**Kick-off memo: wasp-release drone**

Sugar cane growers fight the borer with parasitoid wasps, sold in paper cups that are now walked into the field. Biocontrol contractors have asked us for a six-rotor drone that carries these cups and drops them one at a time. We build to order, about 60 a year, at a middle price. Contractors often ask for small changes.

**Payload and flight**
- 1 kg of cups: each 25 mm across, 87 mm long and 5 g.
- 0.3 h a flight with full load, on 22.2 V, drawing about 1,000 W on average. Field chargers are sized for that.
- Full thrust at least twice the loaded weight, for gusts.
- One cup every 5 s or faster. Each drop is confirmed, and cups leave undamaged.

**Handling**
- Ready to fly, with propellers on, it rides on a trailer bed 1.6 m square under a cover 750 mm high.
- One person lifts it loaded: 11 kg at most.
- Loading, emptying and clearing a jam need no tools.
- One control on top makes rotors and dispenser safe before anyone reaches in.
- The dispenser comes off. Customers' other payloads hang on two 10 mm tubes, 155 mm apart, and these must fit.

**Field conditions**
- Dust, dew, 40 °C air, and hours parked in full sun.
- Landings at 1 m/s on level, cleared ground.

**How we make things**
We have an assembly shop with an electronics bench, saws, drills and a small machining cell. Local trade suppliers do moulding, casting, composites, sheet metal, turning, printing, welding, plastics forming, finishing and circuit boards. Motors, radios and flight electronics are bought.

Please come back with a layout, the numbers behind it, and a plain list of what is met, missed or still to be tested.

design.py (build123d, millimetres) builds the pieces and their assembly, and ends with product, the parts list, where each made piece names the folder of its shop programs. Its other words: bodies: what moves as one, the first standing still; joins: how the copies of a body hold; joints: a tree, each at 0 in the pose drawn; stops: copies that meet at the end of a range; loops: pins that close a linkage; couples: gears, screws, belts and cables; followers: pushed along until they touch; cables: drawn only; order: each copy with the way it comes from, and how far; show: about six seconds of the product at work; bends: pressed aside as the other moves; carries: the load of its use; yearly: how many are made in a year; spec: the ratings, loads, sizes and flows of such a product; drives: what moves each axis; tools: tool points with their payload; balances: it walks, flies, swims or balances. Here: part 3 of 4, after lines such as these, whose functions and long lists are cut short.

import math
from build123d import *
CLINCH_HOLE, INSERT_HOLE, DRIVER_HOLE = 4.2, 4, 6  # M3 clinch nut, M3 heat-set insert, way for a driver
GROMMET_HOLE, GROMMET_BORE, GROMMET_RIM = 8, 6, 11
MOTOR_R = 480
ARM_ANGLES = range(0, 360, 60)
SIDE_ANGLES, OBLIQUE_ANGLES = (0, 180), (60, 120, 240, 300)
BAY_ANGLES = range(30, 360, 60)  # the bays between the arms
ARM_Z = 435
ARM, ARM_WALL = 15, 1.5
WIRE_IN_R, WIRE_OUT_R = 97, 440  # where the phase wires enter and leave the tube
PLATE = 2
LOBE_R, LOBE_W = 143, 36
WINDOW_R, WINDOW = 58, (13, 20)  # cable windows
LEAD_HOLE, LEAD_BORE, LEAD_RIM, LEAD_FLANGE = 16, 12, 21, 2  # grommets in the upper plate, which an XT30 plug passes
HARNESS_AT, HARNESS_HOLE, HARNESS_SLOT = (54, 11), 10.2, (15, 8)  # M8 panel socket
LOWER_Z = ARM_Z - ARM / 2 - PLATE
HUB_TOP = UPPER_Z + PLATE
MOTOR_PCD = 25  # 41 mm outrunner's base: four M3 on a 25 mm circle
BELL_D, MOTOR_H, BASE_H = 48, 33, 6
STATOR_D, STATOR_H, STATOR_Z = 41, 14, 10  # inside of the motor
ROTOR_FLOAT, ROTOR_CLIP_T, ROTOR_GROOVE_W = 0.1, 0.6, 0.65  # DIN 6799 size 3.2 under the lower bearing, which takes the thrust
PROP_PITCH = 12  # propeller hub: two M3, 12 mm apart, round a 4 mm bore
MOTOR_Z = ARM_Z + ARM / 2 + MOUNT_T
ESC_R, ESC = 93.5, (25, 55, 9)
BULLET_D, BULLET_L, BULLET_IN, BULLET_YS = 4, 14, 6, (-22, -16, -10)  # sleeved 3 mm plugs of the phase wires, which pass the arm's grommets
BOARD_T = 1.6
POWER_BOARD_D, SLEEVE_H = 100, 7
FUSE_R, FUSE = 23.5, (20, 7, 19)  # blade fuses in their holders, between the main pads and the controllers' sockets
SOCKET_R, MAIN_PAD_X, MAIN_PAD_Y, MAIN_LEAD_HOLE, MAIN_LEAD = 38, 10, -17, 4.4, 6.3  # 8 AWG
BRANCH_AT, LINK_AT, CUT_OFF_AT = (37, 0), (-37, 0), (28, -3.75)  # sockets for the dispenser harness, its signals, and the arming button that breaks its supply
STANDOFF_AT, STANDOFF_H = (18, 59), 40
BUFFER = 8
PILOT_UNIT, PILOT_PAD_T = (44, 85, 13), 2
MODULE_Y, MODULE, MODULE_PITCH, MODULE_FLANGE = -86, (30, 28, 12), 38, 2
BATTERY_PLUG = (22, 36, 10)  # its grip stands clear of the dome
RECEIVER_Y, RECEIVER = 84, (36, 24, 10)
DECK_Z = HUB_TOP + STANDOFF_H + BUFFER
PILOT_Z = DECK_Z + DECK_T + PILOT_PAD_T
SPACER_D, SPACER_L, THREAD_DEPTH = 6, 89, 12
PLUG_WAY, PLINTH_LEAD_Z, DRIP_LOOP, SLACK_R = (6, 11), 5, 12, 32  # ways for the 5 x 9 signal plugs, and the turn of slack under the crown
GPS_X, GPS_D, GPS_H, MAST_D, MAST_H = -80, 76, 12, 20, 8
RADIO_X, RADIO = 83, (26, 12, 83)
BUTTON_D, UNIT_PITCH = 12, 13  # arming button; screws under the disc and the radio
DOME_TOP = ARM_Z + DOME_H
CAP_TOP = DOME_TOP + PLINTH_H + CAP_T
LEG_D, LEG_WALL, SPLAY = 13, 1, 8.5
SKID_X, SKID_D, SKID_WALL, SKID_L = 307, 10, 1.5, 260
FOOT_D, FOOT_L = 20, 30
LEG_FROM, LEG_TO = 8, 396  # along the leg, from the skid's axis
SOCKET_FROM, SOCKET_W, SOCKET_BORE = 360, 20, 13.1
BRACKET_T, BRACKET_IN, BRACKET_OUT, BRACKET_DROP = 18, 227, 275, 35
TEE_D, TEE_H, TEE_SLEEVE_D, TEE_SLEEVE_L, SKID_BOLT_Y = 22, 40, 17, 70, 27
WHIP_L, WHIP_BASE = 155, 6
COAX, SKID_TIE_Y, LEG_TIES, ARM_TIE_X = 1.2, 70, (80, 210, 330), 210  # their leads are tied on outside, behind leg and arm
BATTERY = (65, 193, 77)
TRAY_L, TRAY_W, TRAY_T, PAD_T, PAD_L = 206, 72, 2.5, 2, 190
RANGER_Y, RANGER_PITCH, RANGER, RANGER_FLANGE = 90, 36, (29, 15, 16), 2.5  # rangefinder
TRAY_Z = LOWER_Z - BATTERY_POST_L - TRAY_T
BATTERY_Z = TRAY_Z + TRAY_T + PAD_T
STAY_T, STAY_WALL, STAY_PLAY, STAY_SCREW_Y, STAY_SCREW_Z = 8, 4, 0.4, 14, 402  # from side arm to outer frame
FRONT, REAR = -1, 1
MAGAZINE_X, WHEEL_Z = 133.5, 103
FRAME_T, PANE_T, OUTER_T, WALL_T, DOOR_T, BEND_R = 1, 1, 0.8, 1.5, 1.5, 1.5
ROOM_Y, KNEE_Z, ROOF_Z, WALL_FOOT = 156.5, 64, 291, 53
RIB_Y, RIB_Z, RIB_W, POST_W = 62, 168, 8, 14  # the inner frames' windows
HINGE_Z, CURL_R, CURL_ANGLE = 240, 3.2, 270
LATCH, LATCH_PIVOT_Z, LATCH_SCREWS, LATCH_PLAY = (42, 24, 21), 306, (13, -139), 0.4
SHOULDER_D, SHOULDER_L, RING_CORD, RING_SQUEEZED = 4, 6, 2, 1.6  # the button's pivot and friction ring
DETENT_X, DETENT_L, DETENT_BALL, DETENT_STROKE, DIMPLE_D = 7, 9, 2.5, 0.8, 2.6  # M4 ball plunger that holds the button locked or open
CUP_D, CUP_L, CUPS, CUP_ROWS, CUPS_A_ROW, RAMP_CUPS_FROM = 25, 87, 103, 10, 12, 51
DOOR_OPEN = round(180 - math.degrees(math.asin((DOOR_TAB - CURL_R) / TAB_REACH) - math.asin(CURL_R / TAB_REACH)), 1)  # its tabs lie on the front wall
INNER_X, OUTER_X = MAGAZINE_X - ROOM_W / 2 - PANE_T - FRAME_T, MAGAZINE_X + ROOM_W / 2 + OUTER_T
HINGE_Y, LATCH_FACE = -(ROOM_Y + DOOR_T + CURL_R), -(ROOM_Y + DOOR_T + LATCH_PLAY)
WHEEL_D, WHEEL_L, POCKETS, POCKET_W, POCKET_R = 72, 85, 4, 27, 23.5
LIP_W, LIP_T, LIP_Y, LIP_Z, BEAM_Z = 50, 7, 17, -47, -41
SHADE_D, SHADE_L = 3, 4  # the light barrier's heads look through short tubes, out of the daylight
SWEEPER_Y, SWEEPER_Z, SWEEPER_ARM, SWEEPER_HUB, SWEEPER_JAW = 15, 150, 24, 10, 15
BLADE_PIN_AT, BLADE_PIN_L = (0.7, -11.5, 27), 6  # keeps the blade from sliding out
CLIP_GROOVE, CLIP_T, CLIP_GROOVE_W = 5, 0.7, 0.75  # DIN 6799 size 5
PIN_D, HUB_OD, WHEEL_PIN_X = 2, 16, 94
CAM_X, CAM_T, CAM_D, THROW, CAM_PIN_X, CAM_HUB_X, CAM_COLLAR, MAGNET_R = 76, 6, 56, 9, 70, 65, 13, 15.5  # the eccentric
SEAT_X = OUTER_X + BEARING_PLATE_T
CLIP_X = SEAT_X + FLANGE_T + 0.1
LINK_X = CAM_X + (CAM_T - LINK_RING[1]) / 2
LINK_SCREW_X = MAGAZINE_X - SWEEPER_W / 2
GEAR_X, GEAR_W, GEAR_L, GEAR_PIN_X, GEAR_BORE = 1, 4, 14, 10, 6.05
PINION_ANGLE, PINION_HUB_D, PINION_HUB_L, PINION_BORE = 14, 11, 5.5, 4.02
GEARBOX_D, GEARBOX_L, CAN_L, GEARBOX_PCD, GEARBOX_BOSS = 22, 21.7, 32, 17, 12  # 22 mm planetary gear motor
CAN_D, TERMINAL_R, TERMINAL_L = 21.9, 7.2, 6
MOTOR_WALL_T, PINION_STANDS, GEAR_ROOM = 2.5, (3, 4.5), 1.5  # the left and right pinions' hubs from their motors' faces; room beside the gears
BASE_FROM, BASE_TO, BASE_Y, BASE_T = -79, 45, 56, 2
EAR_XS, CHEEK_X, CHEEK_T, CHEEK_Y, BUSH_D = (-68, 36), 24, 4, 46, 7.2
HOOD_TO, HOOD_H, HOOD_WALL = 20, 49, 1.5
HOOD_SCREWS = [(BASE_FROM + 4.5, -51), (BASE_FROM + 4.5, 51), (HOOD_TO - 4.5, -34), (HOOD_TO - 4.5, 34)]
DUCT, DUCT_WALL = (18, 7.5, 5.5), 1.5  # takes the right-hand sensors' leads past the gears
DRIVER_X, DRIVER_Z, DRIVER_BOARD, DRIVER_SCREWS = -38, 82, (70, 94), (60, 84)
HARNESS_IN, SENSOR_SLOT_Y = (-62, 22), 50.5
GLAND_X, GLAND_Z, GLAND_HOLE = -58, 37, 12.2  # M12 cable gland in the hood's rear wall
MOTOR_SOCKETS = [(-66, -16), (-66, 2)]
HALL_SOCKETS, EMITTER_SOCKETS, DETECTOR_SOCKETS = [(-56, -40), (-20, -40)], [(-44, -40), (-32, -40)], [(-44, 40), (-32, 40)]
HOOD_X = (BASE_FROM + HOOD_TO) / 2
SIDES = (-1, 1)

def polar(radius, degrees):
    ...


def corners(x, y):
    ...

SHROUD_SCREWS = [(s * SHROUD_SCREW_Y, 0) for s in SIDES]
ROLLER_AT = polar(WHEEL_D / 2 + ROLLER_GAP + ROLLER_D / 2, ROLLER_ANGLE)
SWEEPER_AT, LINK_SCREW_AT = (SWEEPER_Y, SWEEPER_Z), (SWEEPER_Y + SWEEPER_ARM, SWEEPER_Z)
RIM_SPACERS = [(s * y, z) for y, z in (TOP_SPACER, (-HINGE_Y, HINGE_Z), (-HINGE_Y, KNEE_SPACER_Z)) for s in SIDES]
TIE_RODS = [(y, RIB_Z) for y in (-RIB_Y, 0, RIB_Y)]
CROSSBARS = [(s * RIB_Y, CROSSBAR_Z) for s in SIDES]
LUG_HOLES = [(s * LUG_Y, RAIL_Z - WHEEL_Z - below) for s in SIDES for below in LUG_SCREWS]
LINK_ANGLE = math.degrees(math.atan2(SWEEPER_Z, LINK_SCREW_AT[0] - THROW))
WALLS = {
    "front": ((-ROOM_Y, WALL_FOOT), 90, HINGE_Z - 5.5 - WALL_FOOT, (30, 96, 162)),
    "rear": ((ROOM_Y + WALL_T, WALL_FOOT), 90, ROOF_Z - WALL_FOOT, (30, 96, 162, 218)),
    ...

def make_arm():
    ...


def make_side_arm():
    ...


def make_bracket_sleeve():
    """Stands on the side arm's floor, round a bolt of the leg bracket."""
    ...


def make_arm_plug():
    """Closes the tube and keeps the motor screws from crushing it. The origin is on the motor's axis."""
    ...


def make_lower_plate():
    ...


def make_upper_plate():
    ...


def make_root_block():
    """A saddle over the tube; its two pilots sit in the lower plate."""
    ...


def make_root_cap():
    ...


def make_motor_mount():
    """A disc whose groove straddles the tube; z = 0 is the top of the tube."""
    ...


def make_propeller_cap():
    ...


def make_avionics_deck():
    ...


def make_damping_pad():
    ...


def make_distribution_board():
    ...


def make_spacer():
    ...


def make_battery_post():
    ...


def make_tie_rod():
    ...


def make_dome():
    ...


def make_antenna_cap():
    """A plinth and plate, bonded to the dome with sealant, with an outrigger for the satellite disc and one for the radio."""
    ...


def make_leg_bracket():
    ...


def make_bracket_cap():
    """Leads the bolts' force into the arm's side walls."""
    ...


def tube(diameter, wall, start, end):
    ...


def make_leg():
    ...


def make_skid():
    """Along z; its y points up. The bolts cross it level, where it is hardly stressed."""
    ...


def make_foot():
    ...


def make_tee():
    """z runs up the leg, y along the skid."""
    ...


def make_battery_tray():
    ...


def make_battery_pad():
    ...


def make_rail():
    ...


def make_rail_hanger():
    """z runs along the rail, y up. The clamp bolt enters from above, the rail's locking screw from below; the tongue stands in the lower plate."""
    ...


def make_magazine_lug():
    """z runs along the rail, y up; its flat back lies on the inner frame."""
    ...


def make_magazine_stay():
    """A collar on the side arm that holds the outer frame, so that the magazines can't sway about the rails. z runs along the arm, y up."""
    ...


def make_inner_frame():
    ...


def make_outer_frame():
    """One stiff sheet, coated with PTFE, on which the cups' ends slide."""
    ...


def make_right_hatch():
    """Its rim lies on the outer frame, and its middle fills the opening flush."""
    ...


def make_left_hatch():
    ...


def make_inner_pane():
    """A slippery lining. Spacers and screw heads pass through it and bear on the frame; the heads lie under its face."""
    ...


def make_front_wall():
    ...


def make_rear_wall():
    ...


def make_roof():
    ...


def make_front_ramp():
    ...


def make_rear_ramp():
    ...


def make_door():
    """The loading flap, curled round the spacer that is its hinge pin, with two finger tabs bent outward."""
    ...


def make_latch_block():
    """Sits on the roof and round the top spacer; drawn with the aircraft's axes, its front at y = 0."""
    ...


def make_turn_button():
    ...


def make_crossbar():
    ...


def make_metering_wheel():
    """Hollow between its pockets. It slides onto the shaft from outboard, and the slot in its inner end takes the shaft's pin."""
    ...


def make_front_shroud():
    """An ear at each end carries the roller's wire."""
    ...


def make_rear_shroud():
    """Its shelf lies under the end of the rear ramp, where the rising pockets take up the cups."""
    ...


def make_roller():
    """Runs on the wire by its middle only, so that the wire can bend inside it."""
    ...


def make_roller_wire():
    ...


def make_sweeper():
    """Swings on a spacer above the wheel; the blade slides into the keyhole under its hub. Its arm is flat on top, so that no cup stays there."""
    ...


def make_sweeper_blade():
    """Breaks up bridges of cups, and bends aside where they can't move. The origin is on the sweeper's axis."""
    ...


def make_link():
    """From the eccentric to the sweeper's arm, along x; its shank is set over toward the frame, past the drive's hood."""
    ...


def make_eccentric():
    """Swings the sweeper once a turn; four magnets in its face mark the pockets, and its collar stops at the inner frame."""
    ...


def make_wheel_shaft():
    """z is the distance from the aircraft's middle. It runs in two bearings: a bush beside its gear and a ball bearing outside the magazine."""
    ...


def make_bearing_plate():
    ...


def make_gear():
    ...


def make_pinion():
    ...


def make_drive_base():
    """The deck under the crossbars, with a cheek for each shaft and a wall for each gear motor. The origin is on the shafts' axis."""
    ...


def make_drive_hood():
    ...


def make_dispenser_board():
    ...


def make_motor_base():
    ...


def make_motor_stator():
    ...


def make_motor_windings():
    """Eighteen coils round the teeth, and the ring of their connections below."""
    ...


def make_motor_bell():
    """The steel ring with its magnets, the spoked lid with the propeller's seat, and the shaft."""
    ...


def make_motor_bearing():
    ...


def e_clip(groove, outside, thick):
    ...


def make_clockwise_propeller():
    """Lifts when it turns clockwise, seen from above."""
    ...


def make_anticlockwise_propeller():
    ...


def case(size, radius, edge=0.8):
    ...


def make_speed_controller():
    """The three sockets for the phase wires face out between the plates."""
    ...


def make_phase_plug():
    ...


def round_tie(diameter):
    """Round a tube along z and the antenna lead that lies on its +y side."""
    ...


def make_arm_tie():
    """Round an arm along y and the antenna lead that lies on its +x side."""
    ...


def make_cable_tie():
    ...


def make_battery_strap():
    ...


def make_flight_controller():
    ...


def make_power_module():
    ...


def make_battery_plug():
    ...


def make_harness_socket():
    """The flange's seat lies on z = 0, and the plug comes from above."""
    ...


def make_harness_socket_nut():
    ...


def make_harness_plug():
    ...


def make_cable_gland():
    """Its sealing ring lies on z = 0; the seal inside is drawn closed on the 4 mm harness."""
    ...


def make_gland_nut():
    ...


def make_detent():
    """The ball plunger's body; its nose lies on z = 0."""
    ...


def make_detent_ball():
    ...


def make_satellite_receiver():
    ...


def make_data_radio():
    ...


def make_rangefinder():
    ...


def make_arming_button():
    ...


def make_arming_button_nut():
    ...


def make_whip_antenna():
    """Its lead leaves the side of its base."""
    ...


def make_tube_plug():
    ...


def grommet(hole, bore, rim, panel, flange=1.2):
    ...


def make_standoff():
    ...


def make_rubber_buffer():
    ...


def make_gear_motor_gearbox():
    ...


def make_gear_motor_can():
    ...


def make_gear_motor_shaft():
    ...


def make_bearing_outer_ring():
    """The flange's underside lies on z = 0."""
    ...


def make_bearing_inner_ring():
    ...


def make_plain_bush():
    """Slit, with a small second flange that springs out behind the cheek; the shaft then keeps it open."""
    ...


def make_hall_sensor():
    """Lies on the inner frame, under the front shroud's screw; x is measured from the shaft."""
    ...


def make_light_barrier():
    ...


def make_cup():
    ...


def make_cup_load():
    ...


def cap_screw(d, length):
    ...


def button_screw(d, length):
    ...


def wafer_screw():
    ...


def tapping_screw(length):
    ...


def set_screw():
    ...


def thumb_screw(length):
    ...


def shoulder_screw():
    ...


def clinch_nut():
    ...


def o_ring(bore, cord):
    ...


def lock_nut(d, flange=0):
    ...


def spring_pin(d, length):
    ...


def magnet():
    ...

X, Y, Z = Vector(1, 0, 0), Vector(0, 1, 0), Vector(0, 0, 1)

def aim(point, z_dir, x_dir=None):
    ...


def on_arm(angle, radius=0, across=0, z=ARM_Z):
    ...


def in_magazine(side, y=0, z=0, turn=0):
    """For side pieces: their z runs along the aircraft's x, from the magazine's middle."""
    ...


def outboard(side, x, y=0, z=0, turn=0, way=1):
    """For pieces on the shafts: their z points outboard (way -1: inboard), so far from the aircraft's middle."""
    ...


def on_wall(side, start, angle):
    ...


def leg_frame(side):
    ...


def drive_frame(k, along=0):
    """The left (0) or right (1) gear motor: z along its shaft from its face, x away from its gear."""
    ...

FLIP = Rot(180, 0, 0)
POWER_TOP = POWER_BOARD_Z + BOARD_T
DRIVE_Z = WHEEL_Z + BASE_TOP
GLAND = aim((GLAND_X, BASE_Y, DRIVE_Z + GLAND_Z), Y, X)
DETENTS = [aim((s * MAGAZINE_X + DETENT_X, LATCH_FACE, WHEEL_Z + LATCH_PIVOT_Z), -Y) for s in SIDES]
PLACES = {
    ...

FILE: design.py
    "Outer frame screw": [outboard(s, OUTER_X, y, z) for s in SIDES for y, z in RIM_SPACERS],
    "Lug screw": [outboard(s, INNER_X + FRAME_T, y, z) for s in SIDES for y, z in LUG_HOLES],
    "Tie rod": [outboard(1, -INNER_X, y, z) for y, z in TIE_RODS],
    "Crossbar": [Pos(0, y, WHEEL_Z + z) for y, z in CROSSBARS],
    "Tie screw": [outboard(s, INNER_X + FRAME_T, y, z) for s in SIDES for y, z in TIE_RODS + CROSSBARS],
    "Front wall": [on_wall(s, *WALLS["front"][:2]) for s in SIDES],
    "Rear wall": [on_wall(s, *WALLS["rear"][:2]) for s in SIDES],
    "Roof": [on_wall(s, *WALLS["roof"][:2]) for s in SIDES],
    "Front ramp": [on_wall(s, *WALLS["front ramp"][:2]) for s in SIDES],
    "Rear ramp": [on_wall(s, *WALLS["rear ramp"][:2]) for s in SIDES],
    "Door": [in_magazine(s, HINGE_Y, HINGE_Z) for s in SIDES],
    "Latch block": [Pos(s * MAGAZINE_X, LATCH_FACE, WHEEL_Z + ROOF_Z + WALL_T) for s in SIDES],
    "Latch block screw": [Pos(s * MAGAZINE_X + j * LATCH_SCREWS[0], LATCH_SCREWS[1], WHEEL_Z + ROOF_Z) * FLIP for s in SIDES for j in SIDES],
    "Latch insert": [aim((s * MAGAZINE_X, LATCH_FACE, WHEEL_Z + LATCH_PIVOT_Z), -Y) for s in SIDES],
    "Turn button": [aim((s * MAGAZINE_X, LATCH_FACE, WHEEL_Z + LATCH_PIVOT_Z), -Y, X) for s in SIDES],
    "Friction ring": [aim((s * MAGAZINE_X, LATCH_FACE - SHOULDER_L + RING_SQUEEZED / 2, WHEEL_Z + LATCH_PIVOT_Z), -Y) for s in SIDES],
    "Latch screw": [aim((s * MAGAZINE_X, LATCH_FACE, WHEEL_Z + LATCH_PIVOT_Z), -Y) for s in SIDES],
    "Detent": DETENTS,
    "Detent ball": DETENTS,
    "Cup load": [in_magazine(s) for s in SIDES],
    "Cup": [in_magazine(s, *polar(POCKET_R - (POCKET_W - CUP_D) / 2, a)) for s in SIDES for a in (180, 90)],
    # metering
    "Front shroud": [in_magazine(s) for s in SIDES],
    "Rear shroud": [in_magazine(s) for s in SIDES],
    "Shroud screw": [at for s in SIDES for at in (*[outboard(s, INNER_X - 2 * (y < 0), y, z, way=-1) for y, z in SHROUD_SCREWS], *[outboard(s, SEAT_X, y, z) for y, z in SHROUD_SCREWS])],
    "Light barrier": [aim((s * MAGAZINE_X, j * (LIP_Y + LIP_T + SHADE_L), WHEEL_Z + BEAM_Z), Y * j) for s in SIDES for j in SIDES],
    "Roller": [in_magazine(s, *ROLLER_AT) for s in SIDES],
    "Roller wire": [in_magazine(s, *ROLLER_AT) for s in SIDES],
    "Metering wheel": [outboard(s, MAGAZINE_X, turn=90) for s in SIDES],
    "Wheel shaft": [outboard(s, 0, turn=90) for s in SIDES],
    "Shaft clip": [outboard(s, CLIP_X, turn=90) for s in SIDES],
    "Shaft pin": [Pos(s * x, 0, WHEEL_Z) for s in SIDES for x in (GEAR_PIN_X, CAM_PIN_X, WHEEL_PIN_X)],
    "Bearing plate": [outboard(s, OUTER_X) for s in SIDES],
    "Bearing outer ring": [outboard(s, SEAT_X) for s in SIDES],
    "Bearing inner ring": [outboard(s, SEAT_X) for s in SIDES],
    "Eccentric": [outboard(s, CAM_X, turn=-s * 90) for s in SIDES],
    "Magnet": [outboard(s, CAM_X + CAM_T - 2, *polar(MAGNET_R, k * 360 / POCKETS)) for s in SIDES for k in range(POCKETS)],
    "Hall sensor": [outboard(s, INNER_X, turn=180, way=-1) for s in SIDES],
    "Sweeper": [in_magazine(s, *SWEEPER_AT) for s in SIDES],
    "Sweeper blade": [in_magazine(s, *SWEEPER_AT) for s in SIDES],
    "Blade pin": [in_magazine(s, *SWEEPER_AT) * Location(BLADE_PIN_AT, (0, 90, 0)) for s in SIDES],
    "Sweeper insert": [outboard(s, LINK_SCREW_X, *LINK_SCREW_AT, way=-1) for s in SIDES],
    "Link": [outboard(s, LINK_X, THROW, 0, LINK_ANGLE) for s in SIDES],
    "Link screw": [outboard(s, LINK_SCREW_X, *LINK_SCREW_AT, way=-1) for s in SIDES],
    # drive
    "Drive base": [Pos(0, 0, WHEEL_Z)],
    "Drive base screw": [Pos(x, s * RIB_Y, DRIVE_Z - BASE_T) * FLIP for x in EAR_XS for s in SIDES],
    "Plain bush": [outboard(s, CHEEK_X + CHEEK_T) for s in SIDES],
    "Gear": [outboard(s, GEAR_X, turn=90) for s in SIDES],
    "Gear motor gearbox": [drive_frame(k) for k in range(2)],
    "Gear motor can": [drive_frame(k) * Rot(0, 0, 90) for k in range(2)],
    "Gear motor shaft": [drive_frame(k) for k in range(2)],
    "Gear motor screw": [drive_frame(k, MOTOR_WALL_T) * Pos(0, s * GEARBOX_PCD / 2) for k in range(2) for s in SIDES],
    "Pinion": [drive_frame(k, PINION_STANDS[k] + PINION_HUB_L) for k in range(2)],
    "Pinion set screw": [drive_frame(k, PINION_STANDS[k] + PINION_HUB_L / 2) * aim((PINION_HUB_D / 2, 0, 0), X) for k in range(2)],
    "Dispenser board": [Pos(DRIVER_X, 0, WHEEL_Z + DRIVER_Z)],
    "Dispenser board screw": [Pos(DRIVER_X + x / 2, y / 2, WHEEL_Z + DRIVER_Z + BOARD_T) for x, y in corners(*DRIVER_SCREWS)],
    "Drive hood": [Pos(HOOD_X, 0, DRIVE_Z)],
    "Cable gland": [GLAND],
    "Gland nut": [GLAND],
    "Hood screw": [Pos(x, y, DRIVE_Z - BASE_T) * FLIP for x, y in HOOD_SCREWS],
}


def copies(name, piece):
    return [at * piece for at in PLACES[name]]


if __name__ == "__main__":
    assembly = Compound(children=[
        *copies("Lower plate", make_lower_plate()),  # Lower plate
        *copies("Upper plate", make_upper_plate()),  # Upper plate
        *copies("Side arm", make_side_arm()),  # Side arm
        *copies("Arm", make_arm()),  # Arm
        *copies("Root block", make_root_block()),  # Root block
        *copies("Root cap", make_root_cap()),  # Root cap
        *copies("Clamp bolt", cap_screw(4, 40)),  # Clamp bolt
        *copies("Cross bolt", cap_screw(4, 30)),  # Cross bolt
        *copies("Frame nut", lock_nut(4, flange=10)),  # Frame nut
        *copies("Grommet", grommet(GROMMET_HOLE, GROMMET_BORE, GROMMET_RIM, ARM_WALL)),  # Grommet
        *copies("Harness socket", make_harness_socket()),  # Harness socket
        *copies("Harness socket nut", make_harness_socket_nut()),  # Harness socket nut
        *copies("Harness plug", make_harness_plug()),  # Harness plug
        *copies("Lead grommet", grommet(LEAD_HOLE, LEAD_BORE, LEAD_RIM, PLATE, LEAD_FLANGE)),  # Lead grommet
        *copies("Speed controller", make_speed_controller()),  # Speed controller
        *copies("Phase plug", make_phase_plug()),  # Phase plug
        *copies("Cable tie", make_cable_tie()),  # Cable tie
        *copies("Arm plug", make_arm_plug()),  # Arm plug
        *copies("Motor mount", make_motor_mount()),  # Motor mount
        *copies("Motor base", make_motor_base()),  # Motor base
        *copies("Motor stator", make_motor_stator()),  # Motor stator
        *copies("Motor windings", make_motor_windings()),  # Motor windings
        *copies("Motor bearing", make_motor_bearing()),  # Motor bearing
        *copies("Motor bell", make_motor_bell()),  # Motor bell
        *copies("Motor circlip", e_clip(3.2, 7, ROTOR_CLIP_T)),  # Motor circlip
        *copies("Motor screw", button_screw(3, 22)),  # Motor screw
        *copies("Mount screw", button_screw(3, 8)),  # Mount screw
        *copies("Clockwise propeller", make_clockwise_propeller()),  # Clockwise propeller
        *copies("Anticlockwise propeller", make_anticlockwise_propeller()),  # Anticlockwise propeller
        *copies("Propeller cap", make_propeller_cap()),  # Propeller cap
        *copies("Propeller screw", button_screw(3, 12)),  # Propeller screw
        *copies("Board sleeve", tube(SPACER_D, 1.4, 0, SLEEVE_H)),  # Board sleeve
        *copies("Distribution board", make_distribution_board()),  # Distribution board
        *copies("Rotor fuse", case(FUSE, 1.5)),  # Rotor fuse
        *copies("Board screw", button_screw(3, 20)),  # Board screw
        *copies("Spacer", make_spacer()),  # Spacer
        *copies("Standoff", make_standoff()),  # Standoff
        *copies("Standoff screw", button_screw(3, 8)),  # Standoff screw
        *copies("Rubber buffer", make_rubber_buffer()),  # Rubber buffer
        *copies("Avionics deck", make_avionics_deck()),  # Avionics deck
        *copies("Deck screw", button_screw(3, 6)),  # Deck screw
        *copies("Damping pad", make_damping_pad()),  # Damping pad
        *copies("Flight controller", make_flight_controller()),  # Flight controller
        *copies("Power module", make_power_module()),  # Power module
        *copies("Module nut", clinch_nut()),  # Module nut
        *copies("Module screw", button_screw(3, 6)),  # Module screw
        *copies("Battery plug", make_battery_plug()),  # Battery plug
        *copies("Radio receiver", case(RECEIVER, 2)),  # Radio receiver
        *copies("Dome", make_dome()),  # Dome
        *copies("Antenna cap", make_antenna_cap()),  # Antenna cap
        *copies("Dome screw", thumb_screw(25)),  # Dome screw
        *copies("Satellite receiver", make_satellite_receiver()),  # Satellite receiver
        *copies("Mast screw", button_screw(3, 20)),  # Mast screw
        *copies("Data radio", make_data_radio()),  # Data radio
        *copies("Radio screw", button_screw(3, 12)),  # Radio screw
        *copies("Arming button", make_arming_button()),  # Arming button
        *copies("Arming button nut", make_arming_button_nut()),  # Arming button nut
        *copies("Leg bracket", make_leg_bracket()),  # Leg bracket
        *copies("Bracket bolt", cap_screw(4, 25)),  # Bracket bolt
        *copies("Bracket cap", make_bracket_cap()),  # Bracket cap
        *copies("Bracket sleeve", make_bracket_sleeve()),  # Bracket sleeve
        *copies("Leg", make_leg()),  # Leg
        *copies("Tee", make_tee()),  # Tee
        *copies("Skid", make_skid()),  # Skid
        *copies("Foot", make_foot()),  # Foot
        *copies("Tube plug", make_tube_plug()),  # Tube plug
        *copies("Whip antenna", make_whip_antenna()),  # Whip antenna
        *copies("Leg bolt", button_screw(3, 25)),  # Leg bolt
        *copies("Leg nut", lock_nut(3)),  # Leg nut
        *copies("Skid tie", round_tie(SKID_D)),  # Skid tie
        *copies("Leg tie", round_tie(LEG_D)),  # Leg tie
        *copies("Arm tie", make_arm_tie()),  # Arm tie
        *copies("Battery post", make_battery_post()),  # Battery post
        *copies("Post screw", button_screw(3, 8)),  # Post screw
        *copies("Battery tray", make_battery_tray()),  # Battery tray
        *copies("Battery pad", make_battery_pad()),  # Battery pad
        *copies("Battery", case(BATTERY, 5, 3)),  # Battery
        *copies("Battery strap", make_battery_strap()),  # Battery strap
        *copies("Rangefinder", make_rangefinder()),  # Rangefinder
        *copies("Rangefinder screw", button_screw(2.5, 5)),  # Rangefinder screw
        *copies("Rail hanger", make_rail_hanger()),  # Rail hanger
        *copies("Rail", make_rail()),  # Rail
        *copies("Rail screw", cap_screw(4, 10)),  # Rail screw
        *copies("Magazine lug", make_magazine_lug()),  # Magazine lug
        *copies("Magazine stay", make_magazine_stay()),  # Magazine stay
        *copies("Stay screw", button_screw(3, 16)),  # Stay screw
        *copies("Stay nut", lock_nut(3)),  # Stay nut
        *copies("Inner frame", make_inner_frame()),  # Inner frame
        *copies("Outer frame", make_outer_frame()),  # Outer frame
        *copies("Inner pane", make_inner_pane()),  # Inner pane
        *copies("Left hatch", make_left_hatch()),  # Left hatch
        *copies("Right hatch", make_right_hatch()),  # Right hatch
        *copies("Hatch screw", thumb_screw(8)),  # Hatch screw
        *copies("Inner frame screw", button_screw(3, 8)),  # Inner frame screw
        *copies("Outer frame screw", button_screw(3, 8)),  # Outer frame screw
        *copies("Lug screw", wafer_screw()),  # Lug screw
        *copies("Tie rod", make_tie_rod()),  # Tie rod
        *copies("Crossbar", make_crossbar()),  # Crossbar
        *copies("Tie screw", wafer_screw()),  # Tie screw
        *copies("Front wall", make_front_wall()),  # Front wall
        *copies("Rear wall", make_rear_wall()),  # Rear wall
        *copies("Roof", make_roof()),  # Roof
        *copies("Front ramp", make_front_ramp()),  # Front ramp
        *copies("Rear ramp", make_rear_ramp()),  # Rear ramp
        *copies("Door", make_door()),  # Door
        *copies("Latch block", make_latch_block()),  # Latch block
        *copies("Latch block screw", tapping_screw(9.5)),  # Latch block screw
        *copies("Latch insert", tube(INSERT_HOLE, 0.5, -4, 0)),  # Latch insert
        *copies("Turn button", make_turn_button()),  # Turn button
        *copies("Friction ring", o_ring(SHOULDER_D, RING_CORD)),  # Friction ring
        *copies("Latch screw", shoulder_screw()),  # Latch screw
        *copies("Detent", make_detent()),  # Detent
        *copies("Detent ball", make_detent_ball()),  # Detent ball
        *copies("Cup load", make_cup_load()),  # Cup load
        *copies("Cup", make_cup()),  # Cup
        *copies("Front shroud", make_front_shroud()),  # Front shroud
        *copies("Rear shroud", make_rear_shroud()),  # Rear shroud
        *copies("Shroud screw", tapping_screw(13)),  # Shroud screw
        *copies("Light barrier", make_light_barrier()),  # Light barrier
        *copies("Roller", make_roller()),  # Roller
        *copies("Roller wire", make_roller_wire()),  # Roller wire

        *copies("Metering wheel", make_metering_wheel()),  # Metering wheel
        *copies("Wheel shaft", make_wheel_shaft()),  # Wheel shaft
        *copies("Shaft clip", e_clip(CLIP_GROOVE, 11, CLIP_T)),  # Shaft clip
        *copies("Shaft pin", spring_pin(PIN_D, 16)),  # Shaft pin
        *copies("Bearing plate", make_bearing_plate()),  # Bearing plate
        *copies("Bearing outer ring", make_bearing_outer_ring()),  # Bearing outer ring
        *copies("Bearing inner ring", make_bearing_inner_ring()),  # Bearing inner ring
        *copies("Eccentric", make_eccentric()),  # Eccentric
        *copies("Magnet", magnet()),  # Magnet
        *copies("Hall sensor", make_hall_sensor()),  # Hall sensor
        *copies("Sweeper", make_sweeper()),  # Sweeper
        *copies("Sweeper blade", make_sweeper_blade()),  # Sweeper blade
        *copies("Blade pin", spring_pin(PIN_D, BLADE_PIN_L)),  # Blade pin
        *copies("Sweeper insert", tube(INSERT_HOLE, 0.5, -6, 0)),  # Sweeper insert
        *copies("Link", make_link()),  # Link
        *copies("Link screw", shoulder_screw()),  # Link screw
        *copies("Drive base", make_drive_base()),  # Drive base
        *copies("Drive base screw", button_screw(3, 8)),  # Drive base screw
        *copies("Plain bush", make_plain_bush()),  # Plain bush
        *copies("Gear", make_gear()),  # Gear
        *copies("Gear motor gearbox", make_gear_motor_gearbox()),  # Gear motor gearbox
        *copies("Gear motor can", make_gear_motor_can()),  # Gear motor can
        *copies("Gear motor shaft", make_gear_motor_shaft()),  # Gear motor shaft
        *copies("Gear motor screw", button_screw(2.5, 6)),  # Gear motor screw
        *copies("Pinion", make_pinion()),  # Pinion
        *copies("Pinion set screw", set_screw()),  # Pinion set screw
        *copies("Dispenser board", make_dispenser_board()),  # Dispenser board
        *copies("Dispenser board screw", tapping_screw(9.5)),  # Dispenser board screw
        *copies("Drive hood", make_drive_hood()),  # Drive hood
        *copies("Cable gland", make_cable_gland()),  # Cable gland
        *copies("Gland nut", make_gland_nut()),  # Gland nut
        *copies("Hood screw", tapping_screw(9.5)),  # Hood screw
    ])


# ================================================================ Cables

def lead(d, colour, *points):
    """A cable through straight runs between the points, with bends of three diameters' radius."""
    points = [Vector(p) for p in points]
    ways = [(b - a).normalized() for a, b in zip(points, points[1:])]
    through = [(points[0], ways[0])]
    for corner, before, after in zip(points[1:], ways, ways[1:]):
        reach = 3 * d * math.tan(math.radians(max(before.get_angle(after), 20) / 2))
        through += [(corner - before * reach, before), (corner + after * reach, after)]
    through.append((points[-1], ways[-1]))
    return {"d": d, "finish": colour + " rubber", "through": [["frame", [round(v, 2) for v in p], [round(v, 3) for v in way]] for p, way in through]}


def along_arm(angle, points):
    return [on_arm(angle, r, t, z).position for r, t, z in points]


def to_controller(x, y, height):
    """The last run of a signal lead: across to above a socket of the flight controller, and down into it."""
    return [(x, y, height), (x, y, PILOT_Z + PILOT_UNIT[2] - 0.5)]


def with_slack(start, height):
    """From the crown's hole out to one loose turn, so that the dome can be lifted off before the lead is unplugged."""
    return [(*polar(SLACK_R, start + a), height) for a in range(0, 360, 45)]


def phase_wires(angle):
    wires = []
    for k, (side, out, level) in enumerate(((-1.05, 0.6, 2.2), (1.05, 0.6, 0), (0, -1.2, -2.2))):
        top, tube_z, exit_z = MOTOR_Z + 4 + out, ARM_Z + level, ARM_Z + level * 0.55
        exit_r = WIRE_IN_R + (0.6 if level else -1.2)
        plug_r, plug_z = ESC_R + ESC[0] / 2 + BULLET_L - BULLET_IN, LOWER_Z + PLATE + ESC[2] / 2
        turn_r = plug_r + 7 + 2.1 * k
        inside = [(MOTOR_R - BELL_D / 2 + 1, side, top), (WIRE_OUT_R - out, side, top), (WIRE_OUT_R - out, side, ARM_Z - 1 + out), (380, side, ARM_Z - 1 + out), (300, 4.5, tube_z), (200, 4.5, tube_z), (140, -1.5, exit_z), (exit_r, -1.5, exit_z), (exit_r, 16, exit_z)]
        wires.append(lead(2, "black", *along_arm(angle, inside), *along_arm(angle + 30, [(turn_r - 2, -37, plug_z), (turn_r, BULLET_YS[k], plug_z), (plug_r, BULLET_YS[k], plug_z)])))
    return wires


def controller_leads(angle):
    start, z = ESC_R - ESC[0] / 2, LOWER_Z + PLATE + 4.5
    power = [lead(2.6, colour, *along_arm(angle, [(start, s * 4, z), (WINDOW_R, s * 2.5, z), (WINDOW_R, s * 2.5, DECK_Z - 9), (SOCKET_R, s * 2.5, DECK_Z - 9), (SOCKET_R, s * 2.5, POWER_TOP)])) for s, colour in ((-1, "black"), (1, "red"))]
    socket = {30: (14, 11), 90: (14, 33), 150: (-14, 11), 210: (-14, -11), 270: (14, -33), 330: (14, -11)}[angle]
    signal = lead(1.6, "white", *along_arm(angle, [(start, 0, z + 3), (WINDOW_R + 4, 0, z + 3), (WINDOW_R + 4, 0, 519)]), *to_controller(*socket, 519))
    return [*power, signal]


def antenna_lead(s):
    """From the whip along the top of the skid, up behind the leg, in behind the arm, and under the dome's rim to its plug at the receiver."""
    skid, leg, arm, clear = SKID_D / 2 + COAX / 2, LEG_D / 2 + COAX / 2, ARM / 2 + COAX / 2, FOOT_D / 2 + 1
    whip = SKID_L / 2 + WHIP_BASE / 2
    on_gear = [(whip, SKID_D / 2), (whip, clear), (SKID_L / 2 - FOOT_L - 3, clear), (SKID_TIE_Y + 10, skid), (SKID_TIE_Y - 10, skid), (TEE_SLEEVE_L / 2 + 3, clear), (19, 18), (19, TEE_H), (leg, LEG_TIES[0] - 15), (leg, LEG_TIES[-1] + 10), (18, SOCKET_FROM), (18, LEG_TO)]
    on_frame = [(BRACKET_IN - 4, arm, ARM_Z), (ARM_TIE_X - 12, arm, ARM_Z), (OUTER_X + STAY_T + 3, 14, ARM_Z), (OUTER_X - 6, 14, ARM_Z), (LOBE_R + 4, 23, ARM_Z - 5), (124, 46, ARM_Z - 5), (97, 72, ARM_Z - 5), (89, 67, HUB_TOP + 4), (40, 80, HUB_TOP + 5), (RECEIVER[0] / 2, RECEIVER_Y, HUB_TOP + 5)]
    return lead(COAX, "black", *[(leg_frame(s) * Pos(0, y, z)).position for y, z in on_gear], *[(s * x, y, z) for x, y, z in on_frame])


def unit_lead(x, top, height):
    """From the satellite disc or the radio down into a drip loop, up into the plinth and down through the crown."""
    s, drip, way = math.copysign(1, x), DOME_TOP - DRIP_LOOP, DOME_TOP + PLINTH_LEAD_Z
    outside = [(x, 0, top), (x, 0, drip), (s * 68, 0, drip), (s * 60, 0, way), (s * 8.5, 0, way), (s * 8.5, 0, height)]
    return lead(2, "black", *outside, *with_slack(90 - s * 90, height), *to_controller(s * 14, 0, 519))


def to_dispenser_board(s, x, y, aside=0):
    """From beside a magazine up under the deck, through the duct if from the right, through the deck's slot and over into a socket at the board's edge."""
    slot, under, board = math.copysign(SENSOR_SLOT_Y + aside, y), DRIVE_Z - BASE_T - DUCT[2] / 2, WHEEL_Z + DRIVER_Z + BOARD_T
    rise = [(22, slot, under), (x, slot, under)] if s > 0 else [(x, slot, DRIVE_Z - 11)]
    return [(s * 62, slot, WHEEL_Z + 2), *rise, (x, slot, board + 13), (x, y, board + 13), (x, y, board)]


def dispenser_leads(k):
    s, board = SIDES[k], WHEEL_Z + DRIVER_Z + BOARD_T
    leads = [lead(1.6, "black", (s * (INNER_X - 2), -MAGNET_R - 5, WHEEL_Z - 4), (s * (INNER_X - 2), -MAGNET_R - 5, WHEEL_Z - 42), (s * 60, -36, WHEEL_Z - 40), *to_dispenser_board(s, *HALL_SOCKETS[k], -1))]
    for j, socket in ((FRONT, EMITTER_SOCKETS[k]), (REAR, DETECTOR_SOCKETS[k])):
        z = WHEEL_Z + BEAM_Z
        leads.append(lead(1.6, "black", (s * MAGAZINE_X, j * (LIP_Y + LIP_T + SHADE_L + 3), z), (s * MAGAZINE_X, j * (LIP_Y + 23), z), (s * 110, j * 44, z + 16), (s * 80, j * SENSOR_SLOT_Y, z + 22), *to_dispenser_board(s, *socket, 1)))
    for j, colour in ((-1, "red"), (1, "black")):
        end, (x, y) = (drive_frame(k, 1 - GEARBOX_L - CAN_L - TERMINAL_L) * Pos(0, j * TERMINAL_R)).position, MOTOR_SOCKETS[k]
        leads.append(lead(1.2, colour, end, (BASE_FROM + 3, end.Y, end.Z), (BASE_FROM + 3, y - j * 1.25, board + 13), (x, y - j * 1.25, board + 13), (x, y - j * 1.25, board)))
    return leads


PLUG_Z, PLUG_END, MODULE_TOP = HUB_TOP + MODULE[2] / 2, MODULE_Y - MODULE[1] / 2 - BATTERY_PLUG[1], HUB_TOP + MODULE[2]
GLAND_AT, SLACK_Z = DRIVE_Z + GLAND_Z, DRIVE_Z + HOOD_H - 5
CABLES = [
    *[wire for a in ARM_ANGLES for wire in phase_wires(a)],
    *[wire for a in BAY_ANGLES for wire in controller_leads(a)],
    # battery to plug, and power module to distribution board
    *[lead(MAIN_LEAD, colour, (s * 5.5, -88, BATTERY_Z + BATTERY[2]), (s * 5.5, -88, 392), (s * 5.5, PLUG_END - 20, 418), (s * 5.5, PLUG_END - 20, PLUG_Z), (s * 5.5, PLUG_END, PLUG_Z)) for s, colour in ((1, "red"), (-1, "black"))],
    *[lead(MAIN_LEAD, colour, (s * MAIN_PAD_X, MODULE_Y + 6, MODULE_TOP), (s * MAIN_PAD_X, MODULE_Y + 6, 481), (s * MAIN_PAD_X, MAIN_PAD_Y, 481), (s * MAIN_PAD_X, MAIN_PAD_Y, POWER_TOP)) for s, colour in ((1, "red"), (-1, "black"))],
    # into the flight controller: power module, receiver, rangefinder, satellite disc, data radio, arming button, dispenser signals
    lead(2, "red", (0, MODULE_Y + 8, MODULE_TOP), (0, MODULE_Y + 8, 502), (4, -48, 525), *to_controller(14, -22, 525)),
    *[lead(1.2, colour, (x, RECEIVER_Y - 8, HUB_TOP + RECEIVER[2]), (x, RECEIVER_Y - 8, 502), (x + 4, 48, 525), *to_controller(x + 14, 22, 525)) for x, colour in ((-1.4, "black"), (0, "red"), (1.4, "white"))],
    lead(1.6, "black", (0, RANGER_Y + RANGER[1] / 2, TRAY_Z - 8), (0, TRAY_L / 2 + 4, TRAY_Z - 8), (0, TRAY_L / 2 + 4, 400), (0, WINDOW_R - 4.5, 412), (0, WINDOW_R - 4.5, 525), *to_controller(-14, 22, 525)),
    unit_lead(GPS_X, CAP_TOP + MAST_H, 537),
    unit_lead(RADIO_X, CAP_TOP, 534.5),
    lead(1.6, "black", (0, 2, CAP_TOP - 23), (0, 2, 532), *with_slack(135, 532), *to_controller(-14, 33, 522)),
    # the arming button's second pole, in the dispenser's supply
    lead(2, "red", (0, -2, CAP_TOP - 23), (0, -2, 529), *with_slack(0, 529), (*CUT_OFF_AT, 520), (*CUT_OFF_AT, POWER_TOP)),
    lead(1.6, "grey", (*LINK_AT, POWER_TOP), (*LINK_AT, 525), *to_controller(-14, -22, 525)),
    *[antenna_lead(s) for s in SIDES],
    # the dispenser's harness, and the leads of its motors and sensors
    lead(3, "black", (*BRANCH_AT, POWER_TOP), (*BRANCH_AT, 480), (*HARNESS_AT, 480), (*HARNESS_AT, LOWER_Z + 15)),
    # the harness is threaded through the gland before its contacts go into the plug, and lies in a loop that lets the hood be lifted away
    lead(
        4, "black", (*HARNESS_AT, LOWER_Z - 37), (*HARNESS_AT, 380), (79, 22, 352), (79, 22, 284), (42, 22, 253), (-34, 22, 252), (GLAND_X, 22, 226), (GLAND_X, BASE_Y + 36, 220), (GLAND_X, BASE_Y + 36, GLAND_AT),
        (GLAND_X, 32, GLAND_AT), (-30, 32, SLACK_Z), (9, 32, SLACK_Z), (9, 7, SLACK_Z), (-36, 7, SLACK_Z), (*HARNESS_IN, SLACK_Z), (*HARNESS_IN, WHEEL_Z + DRIVER_Z + BOARD_T)),
    *[wire for k in range(2) for wire in dispenser_leads(k)],
]


# ================================================================ Pieces

def made(name, material, finish, **more):
    return name, {"folder": name.lower().replace(" ", "_"), "material": material, "finish": finish, **more}


def unit(name, sold_as, material, finish, grams, **more):
    return name, {"bought": sold_as, "material": material, "finish": finish, "grams": grams, **more}


def thread(d, start, end, male=False, pitch=None):
    return {"male": male, "d": d, "pitch": pitch or {2.5: 0.45, 3: 0.5, 4: 0.7}[d], "from": start, "to": end}


def tapped_below(places, depth, d=3):
    return [thread(d, [x, y, 0], [x, y, depth]) for x, y in places]


ALU, SHEET_ALU, BLACK, NYLON = "aluminium 6061-T6", "aluminium 5052-H32", "black anodised", "black plastic"
OUTRUNNER = "brushless outrunner motor 4114, 320 KV, 22.2 V 27 A, shaft 4"
GEAR_MOTOR = "planetary gear motor 22 mm, 12 V, 90 rpm, 0.25 N m"
WHEEL_BEARING = "sealed flanged ball bearing F686-2RS, 6 x 13 x 5, stainless"
ARMING_BUTTON = "panel push button 12 mm, latching, two poles, sealed, 2 A"
BALL_PLUNGER = "ball plunger M4 x 9, slot, stainless, 4 to 9 N"
CABLE_GLAND = "black nylon cable gland M12 x 1.5 with lock nut, for 3 to 6.5 mm, IP68"
HARNESS_CONNECTOR = "circular connector M8 A, 4 pins, panel, front mount, 30 V, 3 A"
UNIT_SCREWS = [(s * UNIT_PITCH / 2, 0) for s in SIDES]
# Screws that go into tapped metal or an insert carry a nylon locking patch, which isn't drawn
STANDARD = {
    "ISO4762 M4x40": ["Clamp bolt"], "ISO4762 M4x30": ["Cross bolt"], "ISO4762 M4x25": ["Bracket bolt"], "ISO4762 M4x10": ["Rail screw"],
    "ISO7380 M3x25": ["Leg bolt"], "ISO7380 M3x22": ["Motor screw"], "ISO7380 M3x20": ["Board screw", "Mast screw"], "ISO7380 M3x16": ["Stay screw"], "ISO7380 M3x12": ["Propeller screw", "Radio screw"],
    "ISO7380 M3x8": ["Mount screw", "Standoff screw", "Post screw", "Inner frame screw", "Outer frame screw", "Drive base screw"],
    "ISO7380 M3x6": ["Deck screw", "Module screw"], "ISO7380 M2.5x6": ["Gear motor screw"], "ISO7380 M2.5x5": ["Rangefinder screw"], "ISO4026 M3x4": ["Pinion set screw"],
    "TAPPING 2.9x13": ["Shroud screw"], "TAPPING 2.9x9.5": ["Latch block screw", "Dispenser board screw", "Hood screw"],
    "ISO10511 M3": ["Leg nut", "Stay nut"], "CLINCH M3": ["Module nut"], "ORING 4x2": ["Friction ring"], "DIN6799 5": ["Shaft clip"], "INSERT M3x4": ["Latch insert"], "INSERT M3x6": ["Sweeper insert"], "MAGNET 4x2": ["Magnet"],
}
PIECES = dict([
    *[made(name, ALU, BLACK) for name in ("Lower plate", "Upper plate", "Arm", "Root block", "Root cap", "Motor mount", "Propeller cap", "Leg bracket", "Bracket cap", "Battery post", "Battery tray", "Rail", "Rail hanger", "Magazine lug", "Crossbar", "Bearing plate")],
    # What a landing bends: at 1.2 m/s a leg takes 600 N and these tubes about 300 MPa, of the 500 at which they yield
    *[made(name, "aluminium 7075-T6", BLACK) for name in ("Side arm", "Leg", "Skid")],
    *[made(name, ALU, "aluminium") for name in ("Spacer", "Tie rod", "Bracket sleeve")],
    *[made(name, SHEET_ALU, BLACK) for name in ("Inner frame", "Avionics deck")],
    made("Outer frame", SHEET_ALU, "black paint"),
    *[made(name, "PA12", NYLON) for name in ("Arm plug", "Tee", "Magazine stay", "Latch block", "Turn button", "Metering wheel", "Front shroud", "Rear shroud", "Roller", "Sweeper", "Link", "Eccentric", "Drive base", "Drive hood")],
    *[made(name, "acetal (POM)", NYLON) for name in ("Inner pane", "Left hatch", "Right hatch", "Gear")],
    *[made(name, "stainless spring steel 301", "stainless steel", flexible=True) for name in ("Sweeper blade", "Roller wire")],
    made("Roof", "PC", "clear"),
    *[made(name, "PC", "#9c7f58 clear plastic") for name in ("Front wall", "Rear wall")],
    *[made(name, "PC", NYLON) for name in ("Front ramp", "Rear ramp")],
    *[made(name, "rubber EPDM", "black rubber") for name in ("Foot", "Battery pad")],
    *[made(name, "FR4", "green") for name in ("Distribution board", "Dispenser board")],
    made("Door", "PC", "#665c5e clear plastic"),
    made("Damping pad", "foam", "grey foam"),
    made("Dome", "ASA", "#e6c40c plastic"),
    made("Antenna cap", "PA12", "#e6c40c paint"),
    made("Wheel shaft", "stainless steel 303", "stainless steel"),
    made("Pinion", "brass C360", "brass"),
    unit("Motor base", OUTRUNNER, "aluminium 7075", BLACK, 24, threads=tapped_below([polar(MOTOR_PCD / 2, a) for a in range(0, 360, 90)], BASE_H)),
    unit("Motor stator", OUTRUNNER, "electrical steel", "steel", 52),
    unit("Motor windings", OUTRUNNER, "copper", "copper", 36),
    unit("Motor bearing", OUTRUNNER, "bearing steel", "steel", 1.7),
    unit("Motor bell", OUTRUNNER, "aluminium, steel and magnets", BLACK, 50, threads=[thread(3, [s * PROP_PITCH / 2, 0, MOTOR_H], [s * PROP_PITCH / 2, 0, MOTOR_H - 4.6]) for s in SIDES]),
    unit("Motor circlip", OUTRUNNER, "spring steel", "blackened steel", 0.1),
    unit("Clockwise propeller", "carbon propeller 18 x 6.1 inch, clockwise", "carbon composite", "dark grey plastic", 32),
    unit("Anticlockwise propeller", "carbon propeller 18 x 6.1 inch, anticlockwise", "carbon composite", "dark grey plastic", 32),
    unit("Speed controller", "brushless speed controller 40 A, 22.2 V, potted, with XT30 plug and three 3 mm sockets", "circuit board in resin", NYLON, 30),
    unit("Phase plug", "bullet plug 3 mm, 40 A, sleeved", "brass, gold plated", NYLON, 0.6),
    unit("Flight controller", "flight controller with gyros, barometer and 14 sockets, 5 V 2.5 W", "plastic and circuit board", "dark grey plastic", 40),
    unit("Power module", "power module 200 A with current sensor, anti-spark socket and 5 V 3 A regulator", "plastic and circuit board", NYLON, 28),
    unit("Battery plug", "anti-spark battery plug, 180 A, for 8 AWG", "PA6 and brass", NYLON, 22),
    unit("Rotor fuse", "blade fuse 40 A, 32 V, breaking 1,000 A, in a soldered board holder", "PA6 and brass", NYLON, 4),
    unit("Harness socket", HARNESS_CONNECTOR, "brass, nickel plated", "nickel", 6.3, threads=[thread(10, [0, 0, 0], [0, 0, -12], True, 0.75), thread(8, [0, 0, 3], [0, 0, -4], False, 1)]),
    unit("Harness socket nut", HARNESS_CONNECTOR, "brass, nickel plated", "nickel", 1, threads=[thread(10, [0, 0, -PLATE], [0, 0, -PLATE - 2.5], False, 0.75)]),
    unit("Harness plug", "moulded M8 cable plug, 4 pins, 30 V, 3 A, with its lead", "PUR and brass", NYLON, 8, threads=[thread(8, [0, 0, 0], [0, 0, -6], True, 1)]),
    unit("Battery", "lithium polymer battery pack 6S, 22.2 V, 16 Ah, 15 C, with protection and thermistor", "cells in sleeve", "#141a2c plastic", 2000),
    unit("Battery strap", "hook-and-loop battery strap 20 x 400 with buckle", "fabric", "black fabric", 8, flexible=True),
    unit("Radio receiver", "radio control receiver 915 MHz, 5 V, two MMCX sockets", "plastic and circuit board", NYLON, 12),
    unit("Whip antenna", "whip antenna 915 MHz, 155 mm, push-in base, with 1 m of coaxial lead and MMCX plug", "TPE", NYLON, 5),
    unit("Satellite receiver", "satellite receiver and compass, disc 76 mm, 5 V", "plastic and circuit board", NYLON, 48, threads=tapped_below(UNIT_SCREWS, 7)),
    unit("Data radio", "telemetry radio with blade antenna, 5 V 0.5 W", "plastic and circuit board", NYLON, 24, threads=tapped_below(UNIT_SCREWS, 7)),
    unit("Rangefinder", "laser rangefinder 12 m, 5 V", "plastic and circuit board", NYLON, 8),
    unit("Arming button", ARMING_BUTTON, "stainless steel 304", "stainless steel", 5.8, threads=[thread(BUTTON_D, [0, 0, 0], [0, 0, -12], True, 0.75)]),
    unit("Arming button nut", ARMING_BUTTON, "nickel brass", "nickel", 1.1, threads=[thread(BUTTON_D, [0, 0, -2], [0, 0, -5], False, 0.75)]),
    unit("Gear motor gearbox", GEAR_MOTOR, "steel and zinc", "steel", 32.5, threads=tapped_below([polar(GEARBOX_PCD / 2, a) for a in range(0, 360, 90)], -4, 2.5)),
    unit("Gear motor can", GEAR_MOTOR, "zinc steel", "zinc steel", 48),
    unit("Gear motor shaft", GEAR_MOTOR, "steel C45", "steel", 2),
    unit("Bearing outer ring", WHEEL_BEARING, "stainless steel", "stainless steel", 2),
    unit("Bearing inner ring", WHEEL_BEARING, "stainless steel", "stainless steel", 0.9),
    unit("Plain bush", "slit clip bush 6 x 7.2, flange 11, for a 4 mm wall, plastic", "filled pa6 with solid lubricant", "dark grey plastic", 0.12, flexible=True),
    unit("Hall sensor", "Hall switch in a flanged case, 5 V, with lead and plug", "plastic", NYLON, 2),
    unit("Light barrier", "infrared light barrier head 6 mm, pulsed at 38 kHz, with daylight filter, 5 V, with lead and plug", "plastic", NYLON, 1),
    unit("Grommet", "rubber grommet for an 8 mm hole, 8 x 6, 1.5 mm panel", "rubber", "black rubber", 0.3, flexible=True),
    unit("Lead grommet", "rubber grommet for a 16 mm hole, 16 x 12, 2 mm panel", "rubber", "black rubber", 1.44, flexible=True),
    unit("Cable tie", "cable tie 3.6 x 140, nylon, 180 N", "pa66", NYLON, 0.5, flexible=True),
    *[unit(name, "cable tie 2.5 x 100, nylon, 80 N", "pa66", NYLON, 0.25, flexible=True) for name in ("Skid tie", "Leg tie", "Arm tie")],
    unit("Cable gland", CABLE_GLAND, "pa6", NYLON, 3.9, threads=[thread(12, [0, 0, 0], [0, 0, -7], True, 1.5)]),
    unit("Gland nut", CABLE_GLAND, "pa6", NYLON, 1, threads=[thread(12, [0, 0, -HOOD_WALL], [0, 0, -HOOD_WALL - 5], False, 1.5)]),
    unit("Detent", BALL_PLUNGER, "stainless steel 303", "stainless steel", 0.6, threads=[thread(4, [0, 0, -DETENT_L], [0, 0, 0], True)]),
    unit("Detent ball", BALL_PLUNGER, "hardened stainless steel", "stainless steel", 0.06),
    unit("Tube plug", "ribbed tube plug for 10 x 1.5 tube", "LDPE", NYLON, 0.4),
    unit("Board sleeve", "spacer sleeve 6 x 3.2 x 7, nylon", "PA6", NYLON, 0.2),
    unit("Standoff", "hexagon standoff M3 x 40, 5.5 across flats, aluminium", "aluminium", "aluminium", 2.5, threads=[thread(3, [0, 0, 0], [0, 0, 8]), thread(3, [0, 0, STANDOFF_H], [0, 0, STANDOFF_H - 8])]),
    unit("Rubber buffer", "rubber buffer mount 8 x 8 M3, stud and tapped hole", "rubber and zinc steel", "black rubber", 1.5, threads=[thread(3, [0, 0, 0], [0, 0, -6], True), thread(3, [0, 0, BUFFER], [0, 0, BUFFER - 5])]),
    unit("Dome screw", "knurled thumb screw M3 x 25, low, head 12 x 2.5", "stainless steel 303", "stainless steel", 3.4, threads=[thread(3, [0, 0, 0], [0, 0, -25], True)]),
    unit("Hatch screw", "knurled thumb screw M3 x 8, low, head 12 x 2.5", "stainless steel 303", "stainless steel", 2.5, threads=[thread(3, [0, 0, 0], [0, 0, -8], True)]),
    *[unit(name, "shoulder screw 4 x 6, M3 x 6, stainless", "stainless steel 303", "stainless steel", 1.7, threads=[thread(3, [0, 0, 0], [0, 0, -6], True)]) for name in ("Latch screw", "Link screw")],
    *[unit(name, "wafer head screw M3 x 8, head 6 x 0.8, stainless", "stainless steel 304", "stainless steel", 0.55, threads=[thread(3, [0, 0, 0], [0, 0, -8], True)]) for name in ("Lug screw", "Tie screw")],
    unit("Frame nut", "flanged nylon-insert lock nut M4, stainless", "stainless steel 304", "stainless steel", 1.4, threads=[thread(4, [0, 0, 0], [0, 0, 3.2])]),
    unit("Shaft pin", "slotted spring pin ISO 8752 2 x 16, stainless", "stainless spring steel", "stainless steel", 0.24, flexible=True),
    unit("Blade pin", "slotted spring pin ISO 8752 2 x 6, stainless", "stainless spring steel", "stainless steel", 0.09, flexible=True),
    unit("Cup", "paper cup of parasitoid wasps, 25 x 87", "card", "#9c7f58 paper", 5, prop=True),
    unit("Cup load", f"{CUPS} paper cups of parasitoid wasps, 25 x 87", "card", "#9c7f58 paper", 5 * CUPS, prop=True),
    *[(name, {"bought": standard}) for standard, names in STANDARD.items() for name in names],
])


# ================================================================ Bodies, joins and order of assembly

def every(*names):
    return [f"{name}-{k + 1}" for name in names for k in range(len(PLACES[name]))]


def share(k, parts, *names):
    """The copies that belong to the k-th of so many like units."""
    return [copy for name in names for copy in every(name)[k * len(PLACES[name]) // parts:(k + 1) * len(PLACES[name]) // parts]]


def put(what, way=None, travel=40):
    return {"put": what, "from": [round(v, 4) for v in way], "travel": travel} if way is not None else {"put": what}


def group(name, *steps):
    return {"group": name, "steps": list(steps)}


ARMS = ["Side arm-1", "Arm-1", "Arm-2", "Side arm-2", "Arm-3", "Arm-4"]
PROPELLERS = [f"{('Clockwise', 'Anticlockwise')[k % 2]} propeller-{k // 2 + 1}" for k in range(6)]
HANDS = ("left", "right")
BODIES, JOINTS, LOOPS, DRIVES, JOINS = {"frame": []}, [], [], [], []

for k, angle in enumerate(ARM_ANGLES):
    rotor = f"rotor {k + 1}"
    BODIES[rotor] = [PROPELLERS[k], *share(k, 6, "Motor bell", "Motor circlip", "Propeller cap", "Propeller screw")]
    JOINTS.append({"name": rotor, "type": "hinge", "on": "frame", "moves": rotor, "at": [*polar(MOTOR_R, angle), MOTOR_Z + STATOR_Z], "axis": [0, 0, 1]})
    DRIVES.append({"joint": rotor, "by": share(k, 6, "Motor base", "Motor bell"), "rated": 0.5, "peak": 0.8, "speed": 30000, "brake": False})
    JOINS += [[grommet, ARMS[k], "snap"] for grommet in every("Grommet")[2 * k:2 * k + 2]]
    JOINS += [[f"Cable tie-{k + 1}", held, "tie"] for held in (f"Speed controller-{k + 1}", "Lower plate-1")]
    JOINS += [[f"Lead grommet-{k + 1}", "Upper plate-1", "snap"]]
    JOINS += [[f"Rotor fuse-{k + 1}", "Distribution board-1", "glue"]]  # soldered
    JOINS += [[plug, f"Speed controller-{k + 1}", "press"] for plug in share(k, 6, "Phase plug")]  # held by their sprung contacts, and pulled by hand

for k, (s, hand) in enumerate(zip(SIDES, HANDS)):
    one = lambda name, j=0: share(k, 2, name)[j]
    x = s * MAGAZINE_X
    BODIES[f"{hand} wheel"] = [*share(k, 2, "Metering wheel", "Wheel shaft", "Shaft clip", "Shaft pin", "Bearing inner ring", "Eccentric", "Magnet", "Gear"), one("Cup", 1)]
    BODIES[f"{hand} pinion"] = share(k, 2, "Gear motor shaft", "Pinion", "Pinion set screw")
    BODIES[f"{hand} sweeper"], BODIES[f"{hand} link"] = share(k, 2, "Sweeper", "Sweeper blade", "Blade pin", "Sweeper insert", "Link screw"), [one("Link")]
    BODIES[f"{hand} roller"], BODIES[f"{hand} detent"] = [one("Roller")], [one("Detent ball")]
    BODIES[f"{hand} door"], BODIES[f"{hand} latch"], BODIES[f"{hand} cup"] = [one("Door")], [one("Turn button")], [one("Cup")]
    hinge = lambda name, at, axis, **more: {"name": f"{hand} {name}", "type": "hinge", "on": "frame", "moves": f"{hand} {name}", "at": list(at), "axis": axis, **more}
    JOINTS += [
        hinge("wheel", (x, 0, WHEEL_Z), [1, 0, 0]),
        hinge("pinion", drive_frame(k).position, [1, 0, 0]),
        hinge("sweeper", (x, SWEEPER_Y, WHEEL_Z + SWEEPER_Z), [1, 0, 0]),
        hinge("roller", (x, ROLLER_AT[0], WHEEL_Z + ROLLER_AT[1]), [1, 0, 0]),
        hinge("link", (s * (CAM_X + CAM_T / 2), THROW, WHEEL_Z), [1, 0, 0], on=f"{hand} wheel"),
        hinge("latch", (x, LATCH_FACE, WHEEL_Z + LATCH_PIVOT_Z), [0, 1, 0], holds_by=[one("Friction ring"), one("Turn button")]),
        hinge("detent", DETENTS[k].position, [0, 1, 0], type="slide", range=[0, DETENT_STROKE]),
        hinge("door", (x, HINGE_Y, WHEEL_Z + HINGE_Z), [1, 0, 0], range=[0, DOOR_OPEN], after={f"{hand} latch": 180}, holds_by=[one("Turn button"), one("Door")]),
        {"name": f"{hand} cup", "type": "slide", "on": f"{hand} wheel", "moves": f"{hand} cup", "at": [x, -POCKET_R, WHEEL_Z], "axis": [0, -1, 0], "range": [0, 68], "after": {f"{hand} wheel": 90}, "comes_out": True, "loose": True},
    ]
    LOOPS.append({"between": [f"{hand} link", f"{hand} sweeper"], "at": [s * (INNER_X - 2), LINK_SCREW_AT[0], WHEEL_Z + SWEEPER_Z], "axis": [1, 0, 0]})
    DRIVES.append({"joint": f"{hand} wheel", "by": [one("Gear motor gearbox"), one("Gear motor shaft")], "rated": 1.3, "peak": 2, "speed": 93, "brake": False})  # speed without load; cups and sweeper ask 0.4 N m, 0.9 at worst, and the blade lets no more than 50 N into the link
    JOINS += [[one("Skid"), fitted, "press"] for fitted in share(k, 2, "Foot", "Tube plug", "Whip antenna")]
    JOINS += [[tie, one(held), "tie"] for name, held in (("Skid tie", "Skid"), ("Leg tie", "Leg")) for tie in share(k, 2, name)] + [[one("Arm tie"), f"Side arm-{2 - k}", "tie"]]
    JOINS += [[one(wall), one(met), "glue"] for wall, met in (("Front wall", "Front ramp"), ("Rear wall", "Rear ramp"), ("Rear wall", "Roof"))]  # solvent cement
    JOINS += [[one("Light barrier", j), one(half), "glue"] for j, half in enumerate(("Front shroud", "Rear shroud"))]
    JOINS += [[one("Bearing outer ring"), one("Bearing plate"), "press"], [one("Shaft pin", 2), one("Wheel shaft"), "press"], [one("Blade pin"), one("Sweeper"), "press"]]
    JOINS += [[one("Shaft pin", j), held, "press"] for j, hub in enumerate(("Gear", "Eccentric")) for held in (one(hub), one("Wheel shaft"))]
    JOINS += [[magnet_copy, one("Eccentric"), "glue"] for magnet_copy in share(k, 2, "Magnet")]
    JOINS += [[one("Plain bush"), "Drive base-1", "snap"], [one("Shaft clip"), one("Wheel shaft"), "snap"]]
    JOINS += [[one("Latch insert"), one("Latch block"), "press"], [one("Sweeper insert"), one("Sweeper"), "press"]]  # the knurled inserts are melted in
    JOINS += [[one("Module nut"), "Upper plate-1", "press"]]
    JOINS += [[one("Cup load"), one("Front ramp"), "rests"], [one("Cup load"), one("Rear ramp"), "rests"], [one("Cup", 1), one("Metering wheel"), "rests"]]
    JOINS += [[one("Battery strap"), held, "tie"] for held in ("Battery-1", "Battery tray-1")]

JOINS += [
    ["Antenna cap-1", "Dome-1", "glue"],  # sealant
    ["Battery plug-1", "Power module-1", "press"],  # held by its sprung contacts, and pulled by hand
    ["Battery pad-1", "Battery tray-1", "glue"],
    ["Damping pad-1", "Avionics deck-1", "glue"], ["Flight controller-1", "Damping pad-1", "glue"], ["Radio receiver-1", "Upper plate-1", "glue"],  # double-sided tape
]


def arm_group(k):
    out, across = Vector(*polar(1, ARM_ANGLES[k])), Vector(*polar(1, ARM_ANGLES[k] + 90))
    mine = lambda *names: share(k, 6, *names)
    side = int(out.X > 0)
    fitted = [put(share(side, 2, "Magazine stay"), out, 345), put(share(side, 2, "Bracket sleeve"), Z, 20)] if ARM_ANGLES[k] in SIDE_ANGLES else []
    return group(
        f"arm {k + 1}", put([ARMS[k]]), *fitted, put([f"Grommet-{2 * k + 1}"], Z, 10), put([f"Grommet-{2 * k + 2}"], across, 10), put(mine("Arm plug"), out, 65), put(mine("Motor mount"), Z),
        put(mine("Motor base", "Motor stator", "Motor windings", "Motor bearing", "Motor bell", "Motor circlip"), Z), put(mine("Motor screw", "Mount screw"), -Z))
